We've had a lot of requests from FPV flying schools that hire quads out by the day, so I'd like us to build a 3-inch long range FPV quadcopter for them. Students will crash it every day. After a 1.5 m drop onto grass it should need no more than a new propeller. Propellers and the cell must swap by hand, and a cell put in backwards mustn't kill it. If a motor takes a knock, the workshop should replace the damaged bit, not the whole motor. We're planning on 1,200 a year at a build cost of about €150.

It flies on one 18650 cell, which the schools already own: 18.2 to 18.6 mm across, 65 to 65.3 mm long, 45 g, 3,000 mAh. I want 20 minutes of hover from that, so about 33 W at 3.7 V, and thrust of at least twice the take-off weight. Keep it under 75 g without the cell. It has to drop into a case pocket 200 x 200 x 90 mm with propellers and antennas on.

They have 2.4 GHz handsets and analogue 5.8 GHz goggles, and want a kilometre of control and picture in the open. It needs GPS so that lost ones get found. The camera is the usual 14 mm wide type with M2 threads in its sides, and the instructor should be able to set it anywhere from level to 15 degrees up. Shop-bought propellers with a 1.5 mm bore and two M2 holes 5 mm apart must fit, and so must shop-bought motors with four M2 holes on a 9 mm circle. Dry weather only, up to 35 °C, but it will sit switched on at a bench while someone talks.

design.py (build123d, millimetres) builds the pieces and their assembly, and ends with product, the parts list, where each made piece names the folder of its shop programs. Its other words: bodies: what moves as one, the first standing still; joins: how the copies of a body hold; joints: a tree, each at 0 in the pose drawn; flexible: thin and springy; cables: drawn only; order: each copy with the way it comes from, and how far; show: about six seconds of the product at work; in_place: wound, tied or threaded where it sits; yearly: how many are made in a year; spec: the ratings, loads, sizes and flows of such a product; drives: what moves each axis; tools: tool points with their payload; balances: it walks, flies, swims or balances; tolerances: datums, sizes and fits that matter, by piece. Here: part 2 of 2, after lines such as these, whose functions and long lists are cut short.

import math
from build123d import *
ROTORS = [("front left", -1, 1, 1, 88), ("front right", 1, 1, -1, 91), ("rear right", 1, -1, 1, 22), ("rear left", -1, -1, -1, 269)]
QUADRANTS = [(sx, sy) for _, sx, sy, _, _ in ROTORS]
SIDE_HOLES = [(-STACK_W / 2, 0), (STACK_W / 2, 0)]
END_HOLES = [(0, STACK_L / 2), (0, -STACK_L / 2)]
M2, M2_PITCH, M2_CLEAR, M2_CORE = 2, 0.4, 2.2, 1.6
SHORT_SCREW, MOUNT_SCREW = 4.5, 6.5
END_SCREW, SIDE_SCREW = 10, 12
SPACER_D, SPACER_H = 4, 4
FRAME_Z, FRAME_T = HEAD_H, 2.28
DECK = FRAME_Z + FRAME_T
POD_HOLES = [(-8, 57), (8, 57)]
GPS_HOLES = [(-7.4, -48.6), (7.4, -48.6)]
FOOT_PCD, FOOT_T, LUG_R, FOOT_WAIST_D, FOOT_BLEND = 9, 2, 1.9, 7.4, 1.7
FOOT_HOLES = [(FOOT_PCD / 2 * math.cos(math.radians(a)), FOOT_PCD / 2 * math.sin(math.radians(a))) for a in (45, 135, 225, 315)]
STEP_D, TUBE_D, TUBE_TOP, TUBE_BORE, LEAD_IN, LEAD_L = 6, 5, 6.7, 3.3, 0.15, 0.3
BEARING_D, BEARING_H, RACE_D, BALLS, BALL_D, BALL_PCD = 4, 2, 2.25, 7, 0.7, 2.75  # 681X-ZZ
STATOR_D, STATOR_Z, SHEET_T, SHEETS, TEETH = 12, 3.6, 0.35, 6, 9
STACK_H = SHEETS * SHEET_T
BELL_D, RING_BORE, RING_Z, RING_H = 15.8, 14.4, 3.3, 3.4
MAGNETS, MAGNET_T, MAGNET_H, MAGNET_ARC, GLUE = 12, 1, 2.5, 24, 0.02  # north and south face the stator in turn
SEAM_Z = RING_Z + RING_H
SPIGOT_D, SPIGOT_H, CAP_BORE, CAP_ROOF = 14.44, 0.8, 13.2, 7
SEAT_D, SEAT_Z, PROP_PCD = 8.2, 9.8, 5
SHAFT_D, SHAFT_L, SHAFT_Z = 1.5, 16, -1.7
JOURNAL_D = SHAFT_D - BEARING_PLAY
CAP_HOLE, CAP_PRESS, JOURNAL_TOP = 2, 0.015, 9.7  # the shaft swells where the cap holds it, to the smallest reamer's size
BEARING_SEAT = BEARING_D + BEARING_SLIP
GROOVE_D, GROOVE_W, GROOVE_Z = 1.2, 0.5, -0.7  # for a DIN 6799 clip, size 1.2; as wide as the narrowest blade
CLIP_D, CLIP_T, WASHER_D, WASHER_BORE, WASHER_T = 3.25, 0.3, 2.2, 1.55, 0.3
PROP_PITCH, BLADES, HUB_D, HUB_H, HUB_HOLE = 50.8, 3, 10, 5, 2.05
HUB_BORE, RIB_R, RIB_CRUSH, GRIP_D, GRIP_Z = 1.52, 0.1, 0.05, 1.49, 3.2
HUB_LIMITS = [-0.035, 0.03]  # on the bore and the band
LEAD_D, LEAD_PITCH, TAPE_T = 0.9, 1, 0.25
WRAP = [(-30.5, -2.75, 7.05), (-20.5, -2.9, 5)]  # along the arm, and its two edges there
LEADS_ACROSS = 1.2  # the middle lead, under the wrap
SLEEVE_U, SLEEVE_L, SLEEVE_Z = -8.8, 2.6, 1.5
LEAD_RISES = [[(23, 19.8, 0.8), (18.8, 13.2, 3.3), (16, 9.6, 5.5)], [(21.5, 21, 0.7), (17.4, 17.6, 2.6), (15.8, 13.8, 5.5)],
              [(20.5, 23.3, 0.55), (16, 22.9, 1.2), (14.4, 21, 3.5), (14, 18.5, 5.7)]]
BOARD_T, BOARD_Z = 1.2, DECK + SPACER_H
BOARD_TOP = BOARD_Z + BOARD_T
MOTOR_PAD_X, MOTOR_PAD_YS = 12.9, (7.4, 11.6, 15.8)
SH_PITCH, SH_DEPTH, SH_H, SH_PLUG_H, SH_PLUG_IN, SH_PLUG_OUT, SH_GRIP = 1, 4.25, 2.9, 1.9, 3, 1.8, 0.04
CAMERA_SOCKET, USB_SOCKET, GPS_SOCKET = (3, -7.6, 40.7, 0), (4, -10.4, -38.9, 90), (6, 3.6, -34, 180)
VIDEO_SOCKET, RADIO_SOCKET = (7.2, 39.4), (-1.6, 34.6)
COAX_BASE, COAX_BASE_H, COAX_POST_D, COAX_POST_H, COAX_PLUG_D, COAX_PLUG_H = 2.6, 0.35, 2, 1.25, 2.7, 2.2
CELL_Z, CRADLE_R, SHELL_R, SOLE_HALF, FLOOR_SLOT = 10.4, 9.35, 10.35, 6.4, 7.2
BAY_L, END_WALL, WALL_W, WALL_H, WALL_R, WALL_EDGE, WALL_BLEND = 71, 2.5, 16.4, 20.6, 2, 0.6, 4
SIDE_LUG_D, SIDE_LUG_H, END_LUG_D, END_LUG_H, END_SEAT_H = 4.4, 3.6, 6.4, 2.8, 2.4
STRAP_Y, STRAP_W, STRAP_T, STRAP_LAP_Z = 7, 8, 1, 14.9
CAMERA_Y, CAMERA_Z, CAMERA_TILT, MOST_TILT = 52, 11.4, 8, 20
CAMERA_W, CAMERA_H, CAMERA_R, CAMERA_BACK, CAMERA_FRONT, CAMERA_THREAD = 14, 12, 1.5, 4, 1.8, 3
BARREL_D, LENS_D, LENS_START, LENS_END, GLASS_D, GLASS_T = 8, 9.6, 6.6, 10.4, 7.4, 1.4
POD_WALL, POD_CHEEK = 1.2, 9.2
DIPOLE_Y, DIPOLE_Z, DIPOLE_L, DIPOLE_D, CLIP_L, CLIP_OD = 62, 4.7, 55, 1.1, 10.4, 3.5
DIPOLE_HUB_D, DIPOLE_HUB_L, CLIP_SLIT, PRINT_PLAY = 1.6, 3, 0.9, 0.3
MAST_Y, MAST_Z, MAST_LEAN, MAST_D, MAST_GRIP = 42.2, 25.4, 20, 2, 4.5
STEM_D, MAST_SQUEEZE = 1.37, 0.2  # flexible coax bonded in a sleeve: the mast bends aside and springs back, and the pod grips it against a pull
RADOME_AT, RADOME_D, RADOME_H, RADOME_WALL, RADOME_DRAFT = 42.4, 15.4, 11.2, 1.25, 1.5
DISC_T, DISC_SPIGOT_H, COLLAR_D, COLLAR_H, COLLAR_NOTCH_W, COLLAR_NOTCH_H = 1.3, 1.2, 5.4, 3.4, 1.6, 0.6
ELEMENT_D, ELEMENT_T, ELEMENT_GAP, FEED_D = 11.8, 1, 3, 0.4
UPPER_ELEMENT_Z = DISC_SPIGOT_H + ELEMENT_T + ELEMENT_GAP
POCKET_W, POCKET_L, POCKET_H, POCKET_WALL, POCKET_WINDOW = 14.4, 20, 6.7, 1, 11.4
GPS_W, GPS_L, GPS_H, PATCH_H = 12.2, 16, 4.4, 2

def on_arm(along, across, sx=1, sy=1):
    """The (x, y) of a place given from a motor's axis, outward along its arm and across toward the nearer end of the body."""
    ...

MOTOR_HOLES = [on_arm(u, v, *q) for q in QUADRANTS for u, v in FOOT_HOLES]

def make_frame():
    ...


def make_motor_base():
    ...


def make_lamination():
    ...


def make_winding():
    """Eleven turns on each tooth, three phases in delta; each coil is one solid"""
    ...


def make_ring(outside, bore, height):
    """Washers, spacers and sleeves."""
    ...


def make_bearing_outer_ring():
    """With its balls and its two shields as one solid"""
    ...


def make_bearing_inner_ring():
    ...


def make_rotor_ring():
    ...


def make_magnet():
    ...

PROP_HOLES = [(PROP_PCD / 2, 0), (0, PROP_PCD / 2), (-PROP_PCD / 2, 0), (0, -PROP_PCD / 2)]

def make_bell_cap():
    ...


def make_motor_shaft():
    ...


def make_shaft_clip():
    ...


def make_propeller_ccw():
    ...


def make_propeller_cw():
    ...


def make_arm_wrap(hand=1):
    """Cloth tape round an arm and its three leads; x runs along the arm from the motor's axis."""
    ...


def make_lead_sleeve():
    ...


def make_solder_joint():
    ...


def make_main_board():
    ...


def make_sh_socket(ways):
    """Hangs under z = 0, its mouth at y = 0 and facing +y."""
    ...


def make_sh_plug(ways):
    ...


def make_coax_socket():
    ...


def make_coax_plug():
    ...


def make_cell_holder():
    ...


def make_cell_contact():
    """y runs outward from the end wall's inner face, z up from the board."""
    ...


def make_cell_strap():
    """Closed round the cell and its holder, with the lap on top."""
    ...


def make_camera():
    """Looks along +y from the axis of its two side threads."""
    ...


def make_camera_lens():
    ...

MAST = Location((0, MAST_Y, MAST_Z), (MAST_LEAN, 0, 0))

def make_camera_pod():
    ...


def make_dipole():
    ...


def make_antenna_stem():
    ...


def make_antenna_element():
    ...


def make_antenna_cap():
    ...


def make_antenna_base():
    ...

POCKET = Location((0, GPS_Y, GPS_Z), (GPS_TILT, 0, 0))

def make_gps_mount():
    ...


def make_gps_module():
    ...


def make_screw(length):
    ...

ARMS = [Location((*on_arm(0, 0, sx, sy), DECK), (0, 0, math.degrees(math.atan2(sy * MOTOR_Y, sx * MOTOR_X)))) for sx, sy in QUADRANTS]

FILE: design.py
BELLS = [Location((*on_arm(0, 0, sx, sy), DECK), (0, 0, angle)) for _, sx, sy, _, angle in ROTORS]
CAMERA = Location((0, CAMERA_Y, CAMERA_Z), (CAMERA_TILT, 0, 0))
RADOME = MAST * Pos(0, 0, RADOME_AT)
GPS = POCKET * Pos(0, POCKET_WALL, POCKET_WALL)
UPWARD = Rot(180, 0, 0)
BEARING_ZS = (BEARING_H / 2, TUBE_TOP - BEARING_H / 2)


def at_socket(socket):
    _, x, y, turn = socket
    return Location((x, y, BOARD_Z), (0, 0, turn))


if __name__ == "__main__":
    base, lamination, winding, cap, ring = make_motor_base(), make_lamination(), make_winding(), make_bell_cap(), make_rotor_ring()
    magnet, shaft, clip, washer = make_magnet(), make_motor_shaft(), make_shaft_clip(), make_ring(WASHER_D, WASHER_BORE, WASHER_T)
    outer_race, inner_race = make_bearing_outer_ring(), make_bearing_inner_ring()
    ccw, cw, wraps = make_propeller_ccw(), make_propeller_cw(), {hand: make_arm_wrap(hand) for hand in (1, -1)}
    sleeve, blob, contact, spacer = make_lead_sleeve(), make_solder_joint(), make_cell_contact(), make_ring(SPACER_D, M2_CLEAR, SPACER_H)
    coax_socket, coax_plug = make_coax_socket(), make_coax_plug()
    screws = {length: make_screw(length) for length in (SHORT_SCREW, MOUNT_SCREW, END_SCREW, SIDE_SCREW)}
    assembly = Compound(children=[
        Location((0, 0, FRAME_Z)) * make_frame(),  # Frame-1
        *[arm * base for arm in ARMS],  # Motor base
        *[arm * Pos(0, 0, STATOR_Z + k * SHEET_T) * lamination for arm in ARMS for k in range(SHEETS)],  # Stator lamination
        *[arm * Pos(0, 0, STATOR_Z + STACK_H / 2) * winding for arm in ARMS],  # Stator winding
        *[arm * Pos(0, 0, z) * outer_race for arm in ARMS for z in BEARING_ZS],  # Bearing outer ring
        *[bell * Pos(0, 0, z) * inner_race for bell in BELLS for z in BEARING_ZS],  # Bearing inner ring
        *[bell * cap for bell in BELLS],  # Bell cap
        *[bell * Pos(0, 0, RING_Z) * ring for bell in BELLS],  # Rotor ring
        *[bell * Location((0, 0, SEAM_Z - SPIGOT_H - MAGNET_H), (0, 0, k * 360 / MAGNETS)) * magnet for bell in BELLS for k in range(MAGNETS)],  # Rotor magnet
        *[bell * Pos(0, 0, SHAFT_Z) * shaft for bell in BELLS],  # Motor shaft
        *[bell * Pos(0, 0, GROOVE_Z + CLIP_T) * washer for bell in BELLS],  # Thrust washer
        *[bell * Pos(0, 0, GROOVE_Z) * clip for bell in BELLS],  # Shaft clip
        *[bell * Pos(0, 0, SEAT_Z) * ccw for bell in BELLS[::2]],  # Propeller CCW
        *[bell * Pos(0, 0, SEAT_Z) * cw for bell in BELLS[1::2]],  # Propeller CW
        *[Pos(x, y, FRAME_Z) * UPWARD * screws[SHORT_SCREW] for x, y in MOTOR_HOLES],  # Motor screw
        *[arm * Pos(SLEEVE_U, 0, SLEEVE_Z) * sleeve for arm in ARMS],  # Lead sleeve
        *[arm * Pos(0, 0, -FRAME_T) * wraps[-1] for arm in ARMS[::2]],  # Arm tape A
        *[arm * Pos(0, 0, -FRAME_T) * wraps[1] for arm in ARMS[1::2]],  # Arm tape B
        *[Pos(x, y, DECK) * spacer for x, y in SIDE_HOLES + END_HOLES],  # Board spacer
        Location((0, 0, BOARD_Z)) * make_main_board(),  # Main board-1
        *[Pos(sx * MOTOR_PAD_X, sy * y, BOARD_TOP) * blob for sx, sy in QUADRANTS for y in MOTOR_PAD_YS],  # Solder joint
        at_socket(CAMERA_SOCKET) * make_sh_socket(CAMERA_SOCKET[0]),  # Camera socket-1
        at_socket(CAMERA_SOCKET) * make_sh_plug(CAMERA_SOCKET[0]),  # Camera plug-1
        at_socket(GPS_SOCKET) * make_sh_socket(GPS_SOCKET[0]),  # GPS socket-1
        at_socket(GPS_SOCKET) * make_sh_plug(GPS_SOCKET[0]),  # GPS plug-1
        at_socket(USB_SOCKET) * make_sh_socket(USB_SOCKET[0]),  # USB socket-1
        *[Pos(x, y, BOARD_Z) * coax_socket for x, y in (VIDEO_SOCKET, RADIO_SOCKET)],  # Coax socket
        *[Pos(x, y, BOARD_Z) * coax_plug for x, y in (VIDEO_SOCKET, RADIO_SOCKET)],  # Coax plug
        Location((0, 0, BOARD_TOP)) * make_cell_holder(),  # Cell holder-1
        *[Rot(0, 0, turn) * Pos(0, BAY_L / 2, BOARD_TOP) * contact for turn in (0, 180)],  # Cell contact
        Pos(0, STRAP_Y, BOARD_TOP) * make_cell_strap(),  # Cell strap-1
        *[Pos(x, y, BOARD_TOP + SIDE_LUG_H) * screws[SIDE_SCREW] for x, y in SIDE_HOLES],  # Side screw
        *[Pos(x, y, BOARD_TOP + END_SEAT_H) * screws[END_SCREW] for x, y in END_HOLES],  # End screw
        Location((0, 0, 0)) * make_camera_pod(),  # Camera pod-1
        CAMERA * make_camera(),  # Camera-1
        CAMERA * Pos(0, LENS_END - GLASS_T, 0) * make_camera_lens(),  # Camera lens-1
        *[Location((side * POD_CHEEK, CAMERA_Y, CAMERA_Z), (0, side * 90, 0)) * screws[SHORT_SCREW] for side in (-1, 1)],  # Camera screw
        Location((0, DIPOLE_Y, DIPOLE_Z)) * make_dipole(),  # Receiver dipole-1
        MAST * make_antenna_stem(),  # Antenna stem-1
        MAST * Pos(0, 0, -MAST_GRIP) * make_ring(MAST_D, STEM_D + 2 * GLUE, MAST_GRIP + RADOME_AT),  # Stem sleeve-1
        RADOME * make_antenna_base(),  # Antenna base-1
        RADOME * Pos(0, 0, DISC_SPIGOT_H) * make_antenna_element(),  # Antenna ground disc-1
        RADOME * Pos(0, 0, DISC_SPIGOT_H + ELEMENT_T) * make_ring(SPACER_D, M2_CLEAR, ELEMENT_GAP),  # Antenna spacer-1
        RADOME * Pos(0, 0, UPPER_ELEMENT_Z) * make_antenna_element(),  # Antenna element-1
        RADOME * make_antenna_cap(),  # Antenna cap-1
        POCKET * make_gps_mount(),  # GPS mount-1
        GPS * make_gps_module(),  # GPS module-1
        *[Pos(x, y, FRAME_Z) * UPWARD * screws[MOUNT_SCREW] for x, y in POD_HOLES + GPS_HOLES],  # Mount screw
    ])


# ---- The product ----
def copies(name, motor, each=1):
    """The copies of a piece that belong to one motor (0 to 3)."""
    return [f"{name}-{motor * each + k + 1}" for k in range(each)]


def numbered(name, count):
    return copies(name, 0, count)


def propeller(motor):
    return f"Propeller {'CW' if motor % 2 else 'CCW'}-{motor // 2 + 1}"


def tape(motor):
    return f"Arm tape {'AB'[motor % 2]}-{motor // 2 + 1}"


def screw_entry(length, grams, lock, black=False):
    """A screw without a lock forms its own thread in plastic, which grips it."""
    coat, finish = ("black zinc", "blackened steel") if black else ("nickel", "nickel")
    return {"bought": f"button head socket screw M2 x {length}, {coat} plated" + (f", {lock}" if lock else ""), "material": "steel", "finish": finish, "grams": grams,
            "threads": [{"male": True, "d": M2, "pitch": M2_PITCH if lock else -M2_PITCH, "from": [0, 0, 0], "to": [0, 0, -length]}]}


def tapped(start, end):
    return {"male": False, "d": M2, "pitch": M2_PITCH, "from": list(start), "to": list(end)}


def put(names, way=None, travel=20):
    names = [names] if isinstance(names, str) else names
    return {"put": names, "from": list(way), "travel": travel} if way else {"put": names}


def toward(place, x, y, z):
    """A direction of a placed piece, in the product's frame."""
    return tuple((place * Pos(x, y, z)).position - place.position)


UP, DOWN, FORWARD = (0, 0, 1), (0, 0, -1), (0, 1, 0)


def motor_joins(m):
    (base,), (cap,), (ring,), (shaft,) = (copies(name, m) for name in ("Motor base", "Bell cap", "Rotor ring", "Motor shaft"))
    sheets = copies("Stator lamination", m, SHEETS)
    return [*[[sheet, base, "glue"] for sheet in sheets], [*copies("Stator winding", m), sheets[-1], "tie"],
            *[[race, base, "glue"] for race in copies("Bearing outer ring", m, 2)],
            [ring, cap, "press"], [shaft, cap, "press"], *[[magnet, ring, "glue"] for magnet in copies("Rotor magnet", m, MAGNETS)],
            [*copies("Shaft clip", m), shaft, "snap"], [propeller(m), shaft, "press"], [tape(m), "Frame-1", "glue"]]


def motor_steps(m):
    lower, upper = zip(copies("Bearing outer ring", m, 2), copies("Bearing inner ring", m, 2))
    return [{"group": f"bell {m + 1}", "steps": [
                put(copies("Bell cap", m)), put(copies("Motor shaft", m), DOWN), put(copies("Rotor ring", m), DOWN),
                put(copies("Rotor magnet", m, MAGNETS), DOWN)]},
            {"group": f"motor {m + 1}", "steps": [
                put(copies("Motor base", m)), *[put(sheet, UP) for sheet in copies("Stator lamination", m, SHEETS)],
                {"put": copies("Stator winding", m), "in_place": "wound"}, put(list(lower), DOWN), put(list(upper), UP),
                # the motor lies on its bell for washer and clip
                put(f"@bell {m + 1}", UP), put(copies("Thrust washer", m), DOWN), put(copies("Shaft clip", m), toward(BELLS[m], -1, 0, 0), 10)]},
            put(f"@motor {m + 1}", UP), put(copies("Motor screw", m, 4), DOWN), {"put": copies("Lead sleeve", m), "in_place": "threaded"}]


def cable(d, colour, points, leaves=None, arrives=None):
    """A cable on the frame through points, each passed in the direction from the one before it to the one after; no bend is under 3 d."""
    points = [Vector(p) for p in points]
    ways = [(points[min(k + 1, len(points) - 1)] - points[max(k - 1, 0)]).normalized() for k in range(len(points))]
    ways[0], ways[-1] = Vector(leaves or ways[0]), Vector(arrives or ways[-1])
    return {"d": d, "finish": colour, "through": [["frame", [round(v, 2) for v in p], [round(v, 2) for v in w]] for p, w in zip(points, ways)]}


def motor_lead(sx, sy, phase):
    """From the coils through the sleeve, along the arm under its tape, and up round the board's edge to its pad."""
    v, low = (phase - 1) * LEAD_PITCH, DECK + LEAD_D / 2 + 0.05
    run = [(-4.4, 0.8 * v, DECK + 2.5), (-6.2, v, DECK + 1.9), (SLEEVE_U + SLEEVE_L / 2, v, DECK + SLEEVE_Z), (SLEEVE_U - SLEEVE_L / 2, v, DECK + SLEEVE_Z),
           (-15, v + 0.6, low + 0.2), (WRAP[1][0] + 1, v + LEADS_ACROSS, low), (WRAP[0][0] - 1, v + LEADS_ACROSS, low)]
    rise = [(x, y, DECK + z) for x, y, z in LEAD_RISES[phase]] + [(MOTOR_PAD_X + 0.6, MOTOR_PAD_YS[phase], BOARD_TOP + 0.8)]
    return cable(LEAD_D, "black rubber", [(*on_arm(u, w, sx, sy), z) for u, w, z in run] + [(sx * x, sy * y, z) for x, y, z in rise])


PLUG_Z = BOARD_Z - SH_H / 2


def gps_wire(k, colour):
    v, x, mouth = k - 2.5, GPS_SOCKET[1], GPS_SOCKET[2] - SH_PLUG_OUT
    start = [tuple((GPS * Pos(1 + 0.7 * v, GPS_L + run, 1.2)).position) for run in (0, 4)]
    return cable(0.55, colour, start + [(1.8 + 0.6 * v, -49.4, 9), (3.5 + 0.6 * v, -45.7, 8.2), (5 + 0.6 * v, -42.8, 6.8), (4.6 + 0.7 * v, -39.8, PLUG_Z),
                                        (x + v * SH_PITCH, mouth, PLUG_Z)], arrives=FORWARD)


def camera_wire(k, colour):
    """With a loop of slack behind the camera, for its tilt and for drawing the plug."""
    v, x, mouth = k - 1, CAMERA_SOCKET[1], CAMERA_SOCKET[2] + SH_PLUG_OUT
    loop = [(x + 0.8 + 0.8 * v, 45, 8), (-6 + 0.7 * v, 44.2, 11.5), (-5.4 + 0.7 * v, 41.6, 15), (-5 + 0.7 * v, 43.2, 18), (-4.7 + 0.7 * v, 45.2, 15.6)]
    end = tuple((CAMERA * Pos(-4.5 + 0.7 * v, -CAMERA_BACK, 2.5)).position)
    return cable(0.55, colour, [(x + v * SH_PITCH, mouth, PLUG_Z), *loop, end], FORWARD, toward(CAMERA, *FORWARD))


COAX_Z = BOARD_Z - COAX_PLUG_H + 0.65
LOCK = "pre-applied thread lock"
BEARING = "ball bearing 681X-ZZ, 1.5 x 4 x 2"
FPV_CAMERA = "analogue FPV nano camera, 14 mm, M8 lens, 5 V 0.5 W"
TAPE = {"bought": "self-adhesive cloth tape 10 mm", "material": "fabric", "finish": "black fabric", "grams": 0.06}

product = {
    "name": "LionBee 3-inch long-range FPV quadcopter drone",
    "yearly": 1200,
    "pieces": {
        "Frame": {"folder": "frame", "material": "aluminium 7075-T6", "finish": "#232325 anodised aluminium",
                  "threads": [tapped((x, y, 0), (x, y, FRAME_T)) for x, y in SIDE_HOLES + END_HOLES]},
        "Main board": {"folder": "main_board", "material": "FR4", "finish": "black plastic"},
        "Cell holder": {"folder": "cell_holder", "material": "PA12", "finish": "black plastic"},
        "Cell contact": {"folder": "cell_contact", "material": "brass C260", "finish": "gold", "flexible": True},
        "Camera pod": {"folder": "camera_pod", "material": "PA12", "finish": "black plastic"},
        "GPS mount": {"folder": "gps_mount", "material": "PA12", "finish": "#2b2b2d plastic"},
        "Motor base": {"folder": "motor_base", "material": "aluminium 7075-T6", "finish": "#55565a anodised aluminium",
                       "threads": [tapped((x, y, 0), (x, y, FOOT_T)) for x, y in FOOT_HOLES]},
        "Stator lamination": {"folder": "stator_lamination", "material": "electrical steel M270-35A", "finish": "dark grey paint"},
        "Bell cap": {"folder": "bell_cap", "material": "aluminium 7075-T6", "finish": "#4a4b4f anodised aluminium",
                     "threads": [tapped((x, y, CAP_ROOF), (x, y, SEAT_Z)) for x, y in PROP_HOLES]},
        "Rotor ring": {"folder": "rotor_ring", "material": "free-cutting steel 11SMnPb30", "finish": "#606165 paint"},
        "Motor shaft": {"folder": "motor_shaft", "material": "stainless steel 420", "finish": "stainless steel"},
        "Propeller CCW": {"folder": "propeller_ccw", "material": "PA6", "finish": "#86888c clear"},
        "Propeller CW": {"folder": "propeller_cw", "material": "PA6", "finish": "#86888c clear"},
        "Antenna cap": {"folder": "antenna_cap", "material": "PC", "finish": "#262628 plastic"},
        "Antenna base": {"folder": "antenna_base", "material": "PC", "finish": "#262628 plastic"},
        "Antenna element": {"folder": "antenna_element", "material": "FR4", "finish": "black plastic"},
        "Antenna ground disc": {"folder": "antenna_ground_disc", "material": "FR4", "finish": "black plastic"},
        "Stator winding": {"bought": "enamelled copper wire 0.28, wound as the 9 coils of a 1202 brushless motor stator, 11420 KV", "material": "copper", "finish": "copper", "grams": 0.6},
        "Rotor magnet": {"bought": "arc magnet N52SH, 2.8 x 2.5 x 1", "material": "neodymium", "finish": "nickel", "grams": 0.05},
        "Bearing outer ring": {"bought": BEARING, "material": "steel", "finish": "steel", "grams": 0.08},
        "Bearing inner ring": {"bought": BEARING, "material": "steel", "finish": "steel", "grams": 0.04},
        "Thrust washer": {"bought": "brass shim washer 1.55 x 2.2 x 0.3", "material": "brass", "finish": "brass", "grams": 0.005},
        "Shaft clip": {"bought": "E-clip DIN 6799 size 1.2", "material": "spring steel", "finish": "blackened steel", "grams": 0.012, "flexible": True},
        "Lead sleeve": {"bought": "heat-shrink sleeve 3 mm", "material": "rubber", "finish": "black rubber", "grams": 0.01},
        "Arm tape A": TAPE,
        "Arm tape B": TAPE,
        "Cell strap": {"bought": "hook-and-loop strap, back to back, 8 x 90, 1 thick", "material": "fabric", "finish": "black fabric", "grams": 0.4, "flexible": True},
        "Solder joint": {"bought": "solder SAC305", "material": "tin", "finish": "chrome", "grams": 0.04},
        "Motor screw": screw_entry(SHORT_SCREW, 0.14, LOCK),
        "Camera screw": screw_entry(SHORT_SCREW, 0.14, "nylon patch", black=True),
        "Mount screw": screw_entry(MOUNT_SCREW, 0.18, None),
        "End screw": screw_entry(END_SCREW, 0.24, LOCK),
        "Side screw": screw_entry(SIDE_SCREW, 0.28, LOCK),
        "Board spacer": {"bought": "round spacer M2 x 4, bore 2.2, outside 4, nylon", "material": "PA6", "finish": "black plastic", "grams": 0.035},
        "Antenna spacer": {"bought": "round spacer M2 x 3, bore 2.2, outside 4, nylon", "material": "PA6", "finish": "white plastic", "grams": 0.03},
        "Camera socket": {"bought": "socket JST SM03B-SRSS-TB, 3 ways", "material": "PA6", "finish": "ivory plastic", "grams": 0.06},
        "Camera plug": {"bought": "plug JST SHR-03V-S, 3 ways", "material": "PA6", "finish": "white plastic", "grams": 0.03},
        "GPS socket": {"bought": "socket JST SM06B-SRSS-TB, 6 ways", "material": "PA6", "finish": "ivory plastic", "grams": 0.1},
        "GPS plug": {"bought": "plug JST SHR-06V-S, 6 ways", "material": "PA6", "finish": "white plastic", "grams": 0.06},
        "USB socket": {"bought": "socket JST SM04B-SRSS-TB, 4 ways, for the USB lead", "material": "PA6", "finish": "ivory plastic", "grams": 0.07},
        "Coax socket": {"bought": "micro coaxial socket U.FL", "material": "brass", "finish": "gold", "grams": 0.02},
        "Coax plug": {"bought": "micro coaxial plug U.FL", "material": "brass", "finish": "gold", "grams": 0.04},
        "Camera": {"bought": FPV_CAMERA, "material": "ABS", "finish": "black plastic", "grams": 2.2,
                   "threads": [tapped((s * CAMERA_W / 2, 0, 0), (s * (CAMERA_W / 2 - CAMERA_THREAD), 0, 0)) for s in (-1, 1)]},
        "Camera lens": {"bought": FPV_CAMERA, "material": "glass", "finish": "clear", "grams": 0.1},
        "Receiver dipole": {"bought": "sleeved T dipole antenna 2.4 GHz", "material": "copper", "finish": "black plastic", "grams": 0.4, "flexible": True},
        "Antenna stem": {"bought": "flexible mini coaxial cable 1.37, 50 ohm", "material": "copper", "finish": "black plastic", "grams": 0.25},
        "Stem sleeve": {"bought": "adhesive-lined heat-shrink sleeve, 2 across when shrunk", "material": "rubber", "finish": "black rubber", "grams": 0.09},
        "GPS module": {"bought": "GPS module M10 with ceramic patch antenna, 12 x 16, 5 V 0.15 W", "material": "ceramic", "finish": "#7480d2 plastic", "grams": 2.4},
    },
    "bodies": {"frame": ["Frame-1"],
               **{f"{name} rotor": [propeller(m), *[c for piece, each in (("Bell cap", 1), ("Rotor ring", 1), ("Rotor magnet", MAGNETS), ("Motor shaft", 1), ("Shaft clip", 1),
                                                                           ("Thrust washer", 1), ("Bearing inner ring", 2)) for c in copies(piece, m, each)]]
                  for m, (name, *_) in enumerate(ROTORS)}},
    "joins": [*[join for m in range(4) for join in motor_joins(m)],
              *[[part, "Main board-1", "solder"] for part in ["Camera socket-1", "GPS socket-1", "USB socket-1", *numbered("Coax socket", 2),
                                                              *numbered("Cell contact", 2), *numbered("Solder joint", 12)]],
              *[[f"{name} plug-{k}", f"{name} socket-{k}", "press"] for name, k in (("Camera", 1), ("GPS", 1), ("Coax", 1), ("Coax", 2))],  # sprung metal grips
              ["Stem sleeve-1", "Antenna stem-1", "glue"], ["Stem sleeve-1", "Camera pod-1", "press"],
              ["GPS module-1", "GPS mount-1", "snap"], ["Camera lens-1", "Camera-1", "glue"], ["Cell strap-1", "Cell holder-1", "tie"],
              *[[f"Antenna {part}-1", "Antenna stem-1", "solder"] for part in ("ground disc", "element")],
              *[["Antenna spacer-1", f"Antenna {part}-1", "glue"] for part in ("ground disc", "element")],
              *[[part, "Antenna base-1", "glue"] for part in ("Stem sleeve-1", "Antenna ground disc-1", "Antenna cap-1")]],
    "joints": [{"name": name, "type": "hinge", "on": "frame", "moves": f"{name} rotor", "at": [*on_arm(0, 0, sx, sy), DECK + TUBE_TOP / 2], "axis": [0, 0, spin]}
               for name, sx, sy, spin, _ in ROTORS],
    # 0.84 mN m an ampere: 5 A lasting; 7 A for a moment, at 20,000 rpm under its propeller, which then lifts 0.8 N
    "drives": [{"joint": name, "by": [*copies("Stator winding", m), *copies("Rotor ring", m)], "rated": 0.0042, "peak": 0.0059, "speed": 20000 * 6, "brake": False}
               for m, (name, *_) in enumerate(ROTORS)],
    "tools": [{"on": "Cell holder-1", "at": [0, 0, BOARD_TOP + CELL_Z - CRADLE_R], "payload_kg": 0.045}],  # the cell, which the pilot supplies
    "balances": True,

    # Rails: 3.0 to 4.2 V from the 18650 cell through the two contacts and a guard against a reversed cell: 9 A in hover, 20 A lasting, 30 A at the peak.
    #   The flight controller reads the shunt and holds the throttle back at 30 A; a drive that loses its back EMF (a blocked propeller) shuts off.
    #   Two 20 A fuses side by side feed the four three-phase bridges (12 A transistors above and 60 A below, three 26 AWG leads to each motor, position from the back EMF, no brake).
    # 5 V, 1.3 A from a boost converter behind a 4 A fuse: video amplifier, camera (three wires), GPS (six wires: supply, serial and compass pairs), regulators.
    #   If that rail fails, the regulators draw on the cell through an ideal diode and a 1 A fuse: the video is lost, but control isn't.
    # 3.3 V, 0.3 A from two regulators: five processors, gyro, barometer, display chip, receiver (coax to the dipole) and video transmitter (coax to the mast).
    # Stop: the handset disarms the bridges, and so does loss of its signal; pulling the cell cuts everything. A low cell is warned of, and not cut off in flight.
    #   While disarmed, the video transmitter runs at its lowest power, unless a switch on the handset calls for full power or the handset's signal is lost after arming.
    "cables": [*[motor_lead(sx, sy, phase) for sx, sy in QUADRANTS for phase in range(3)],
               *[gps_wire(k, f"{colour} plastic") for k, colour in enumerate(("white", "grey", "black", "black", "grey", "black"))],
               *[camera_wire(k, f"{colour} plastic") for k, colour in enumerate(("red", "black", "yellow"))],
               # both coaxes have slack to reach their sockets; the video coax is the stem itself, drawn as a cable below the pod's roof
               cable(STEM_D, "black plastic", [(VIDEO_SOCKET[0], VIDEO_SOCKET[1] + 3, COAX_Z), (4.6, 46.2, 6.6), (-0.2, 46.4, 9), (-2, 45.2, 13.4), (-0.6, 44.9, 17.6),
                                               tuple((MAST * Pos(0, 0, -MAST_GRIP)).position)], FORWARD, toward(MAST, *UP)),
               cable(0.8, "black plastic", [(RADIO_SOCKET[0], RADIO_SOCKET[1] + 3, COAX_Z), (-3.3, 41, 5.2), (-3, 45.5, DECK + 0.45), (3, 49.5, DECK + 0.35), (2, 54.5, DECK + 0.45),
                                            (0, 58.5, DIPOLE_Z), (0, DIPOLE_Y - DIPOLE_HUB_D / 2, DIPOLE_Z)])],
    "order": [put("Frame-1"),
              *[step for m in range(4) for step in motor_steps(m)],
              {"group": "board", "steps": [
                  put("Main board-1"), put(["Camera socket-1", "GPS socket-1", "USB socket-1", *numbered("Coax socket", 2)], DOWN), put(numbered("Cell contact", 2), UP)]},
              put(numbered("Board spacer", 4), UP), put("@board", UP, 30), put("Cell holder-1", UP, 30), put(numbered("Side screw", 2) + numbered("End screw", 2), UP, 30),
              # the shield is soldered under the ground disc while that is open; sleeve and base then come up the coax, before its plug is crimped on
              {"group": "antenna", "steps": [put("Antenna stem-1"), *[put(f"Antenna {part}-1", toward(MAST, *UP)) for part in ("ground disc", "spacer", "element")],
                                             *[put(part, toward(MAST, *DOWN), 60) for part in ("Stem sleeve-1", "Antenna base-1")], put("Antenna cap-1", toward(MAST, *UP))]},
              {"group": "nose", "steps": [
                  put("Camera pod-1"), {"put": ["Receiver dipole-1"], "in_place": "threaded"}, put(["Camera-1", "Camera lens-1"], (0, -1, 0), 30),
                  put("Camera screw-1", (-1, 0, 0)), put("Camera screw-2", (1, 0, 0)), put("@antenna", toward(MAST, 0, 0, 1))]},
              put("@nose", FORWARD, 40),
              {"group": "tail", "steps": [put("GPS mount-1"), put("GPS module-1", toward(POCKET, 0, 1, 0), 35)]},
              put("@tail", UP, 30), put(numbered("Mount screw", 4), DOWN),
              # the plugs go in last, and come out first: two from the side of the gap under the board, two through the frame's window
              *[{"put": [f"{name} plug-1"], "path": [[0, way * (SH_PLUG_IN + 0.1), 0], [-way * 15, 0, 0]]} for name, way in (("Camera", 1), ("GPS", -1))],
              put(numbered("Coax plug", 2), DOWN),
              put(numbered("Solder joint", 12), UP, 4),  # made in place with an iron
              {"put": [tape(m) for m in range(4)], "in_place": "wound"},
              {"put": ["Cell strap-1"], "in_place": "threaded"},
              put([propeller(m) for m in range(4)], UP)],
    "show": [{"move": {name: 360 * turns for (name, *_), turns in zip(ROTORS, phase)}, "seconds": 1.2, "steady": True}
             for phase in ((1, 1, 1, 1), (5, 5, 5, 5), (10, 8, 8, 10), (13, 11, 13, 15), (18, 14, 18, 18))],
    # the press fits that carry the motor's torque, and the slip fits of the bearings in the base and of the shaft in the bearings; one core pin forms the propeller's bore and its ribs
    "tolerances": {"Rotor ring": {"features": [{"at": [RING_BORE / 2, 0, RING_H / 2], "size": "JS8"}]},
                   "Bell cap": {"features": [{"at": [SPIGOT_D / 2, 0, SEAM_Z - SPIGOT_H / 2], "size": "js8"}]},
                   "Motor base": {"features": [{"at": [BEARING_SEAT / 2, 0, z], "size": "H6"} for z in BEARING_ZS]},
                   "Motor shaft": {"features": [{"at": [(CAP_HOLE + CAP_PRESS) / 2, 0, (CAP_ROOF + JOURNAL_TOP) / 2 - SHAFT_Z], "size": "js6"},
                                                {"at": [JOURNAL_D / 2, 0, TUBE_TOP / 2 - SHAFT_Z], "size": "h6"}]},
                   **{f"Propeller {hand}": {"features": [{"at": [d / 2, 0, z], "size": HUB_LIMITS} for d, z in ((HUB_BORE, GRIP_Z / 2), (GRIP_D, (GRIP_Z + HUB_H) / 2))]}
                      for hand in ("CCW", "CW")}},
    "spec": {"grams": 66.4, "volts": 3.7, "watts": 33, "run_hours": 0.33},
}
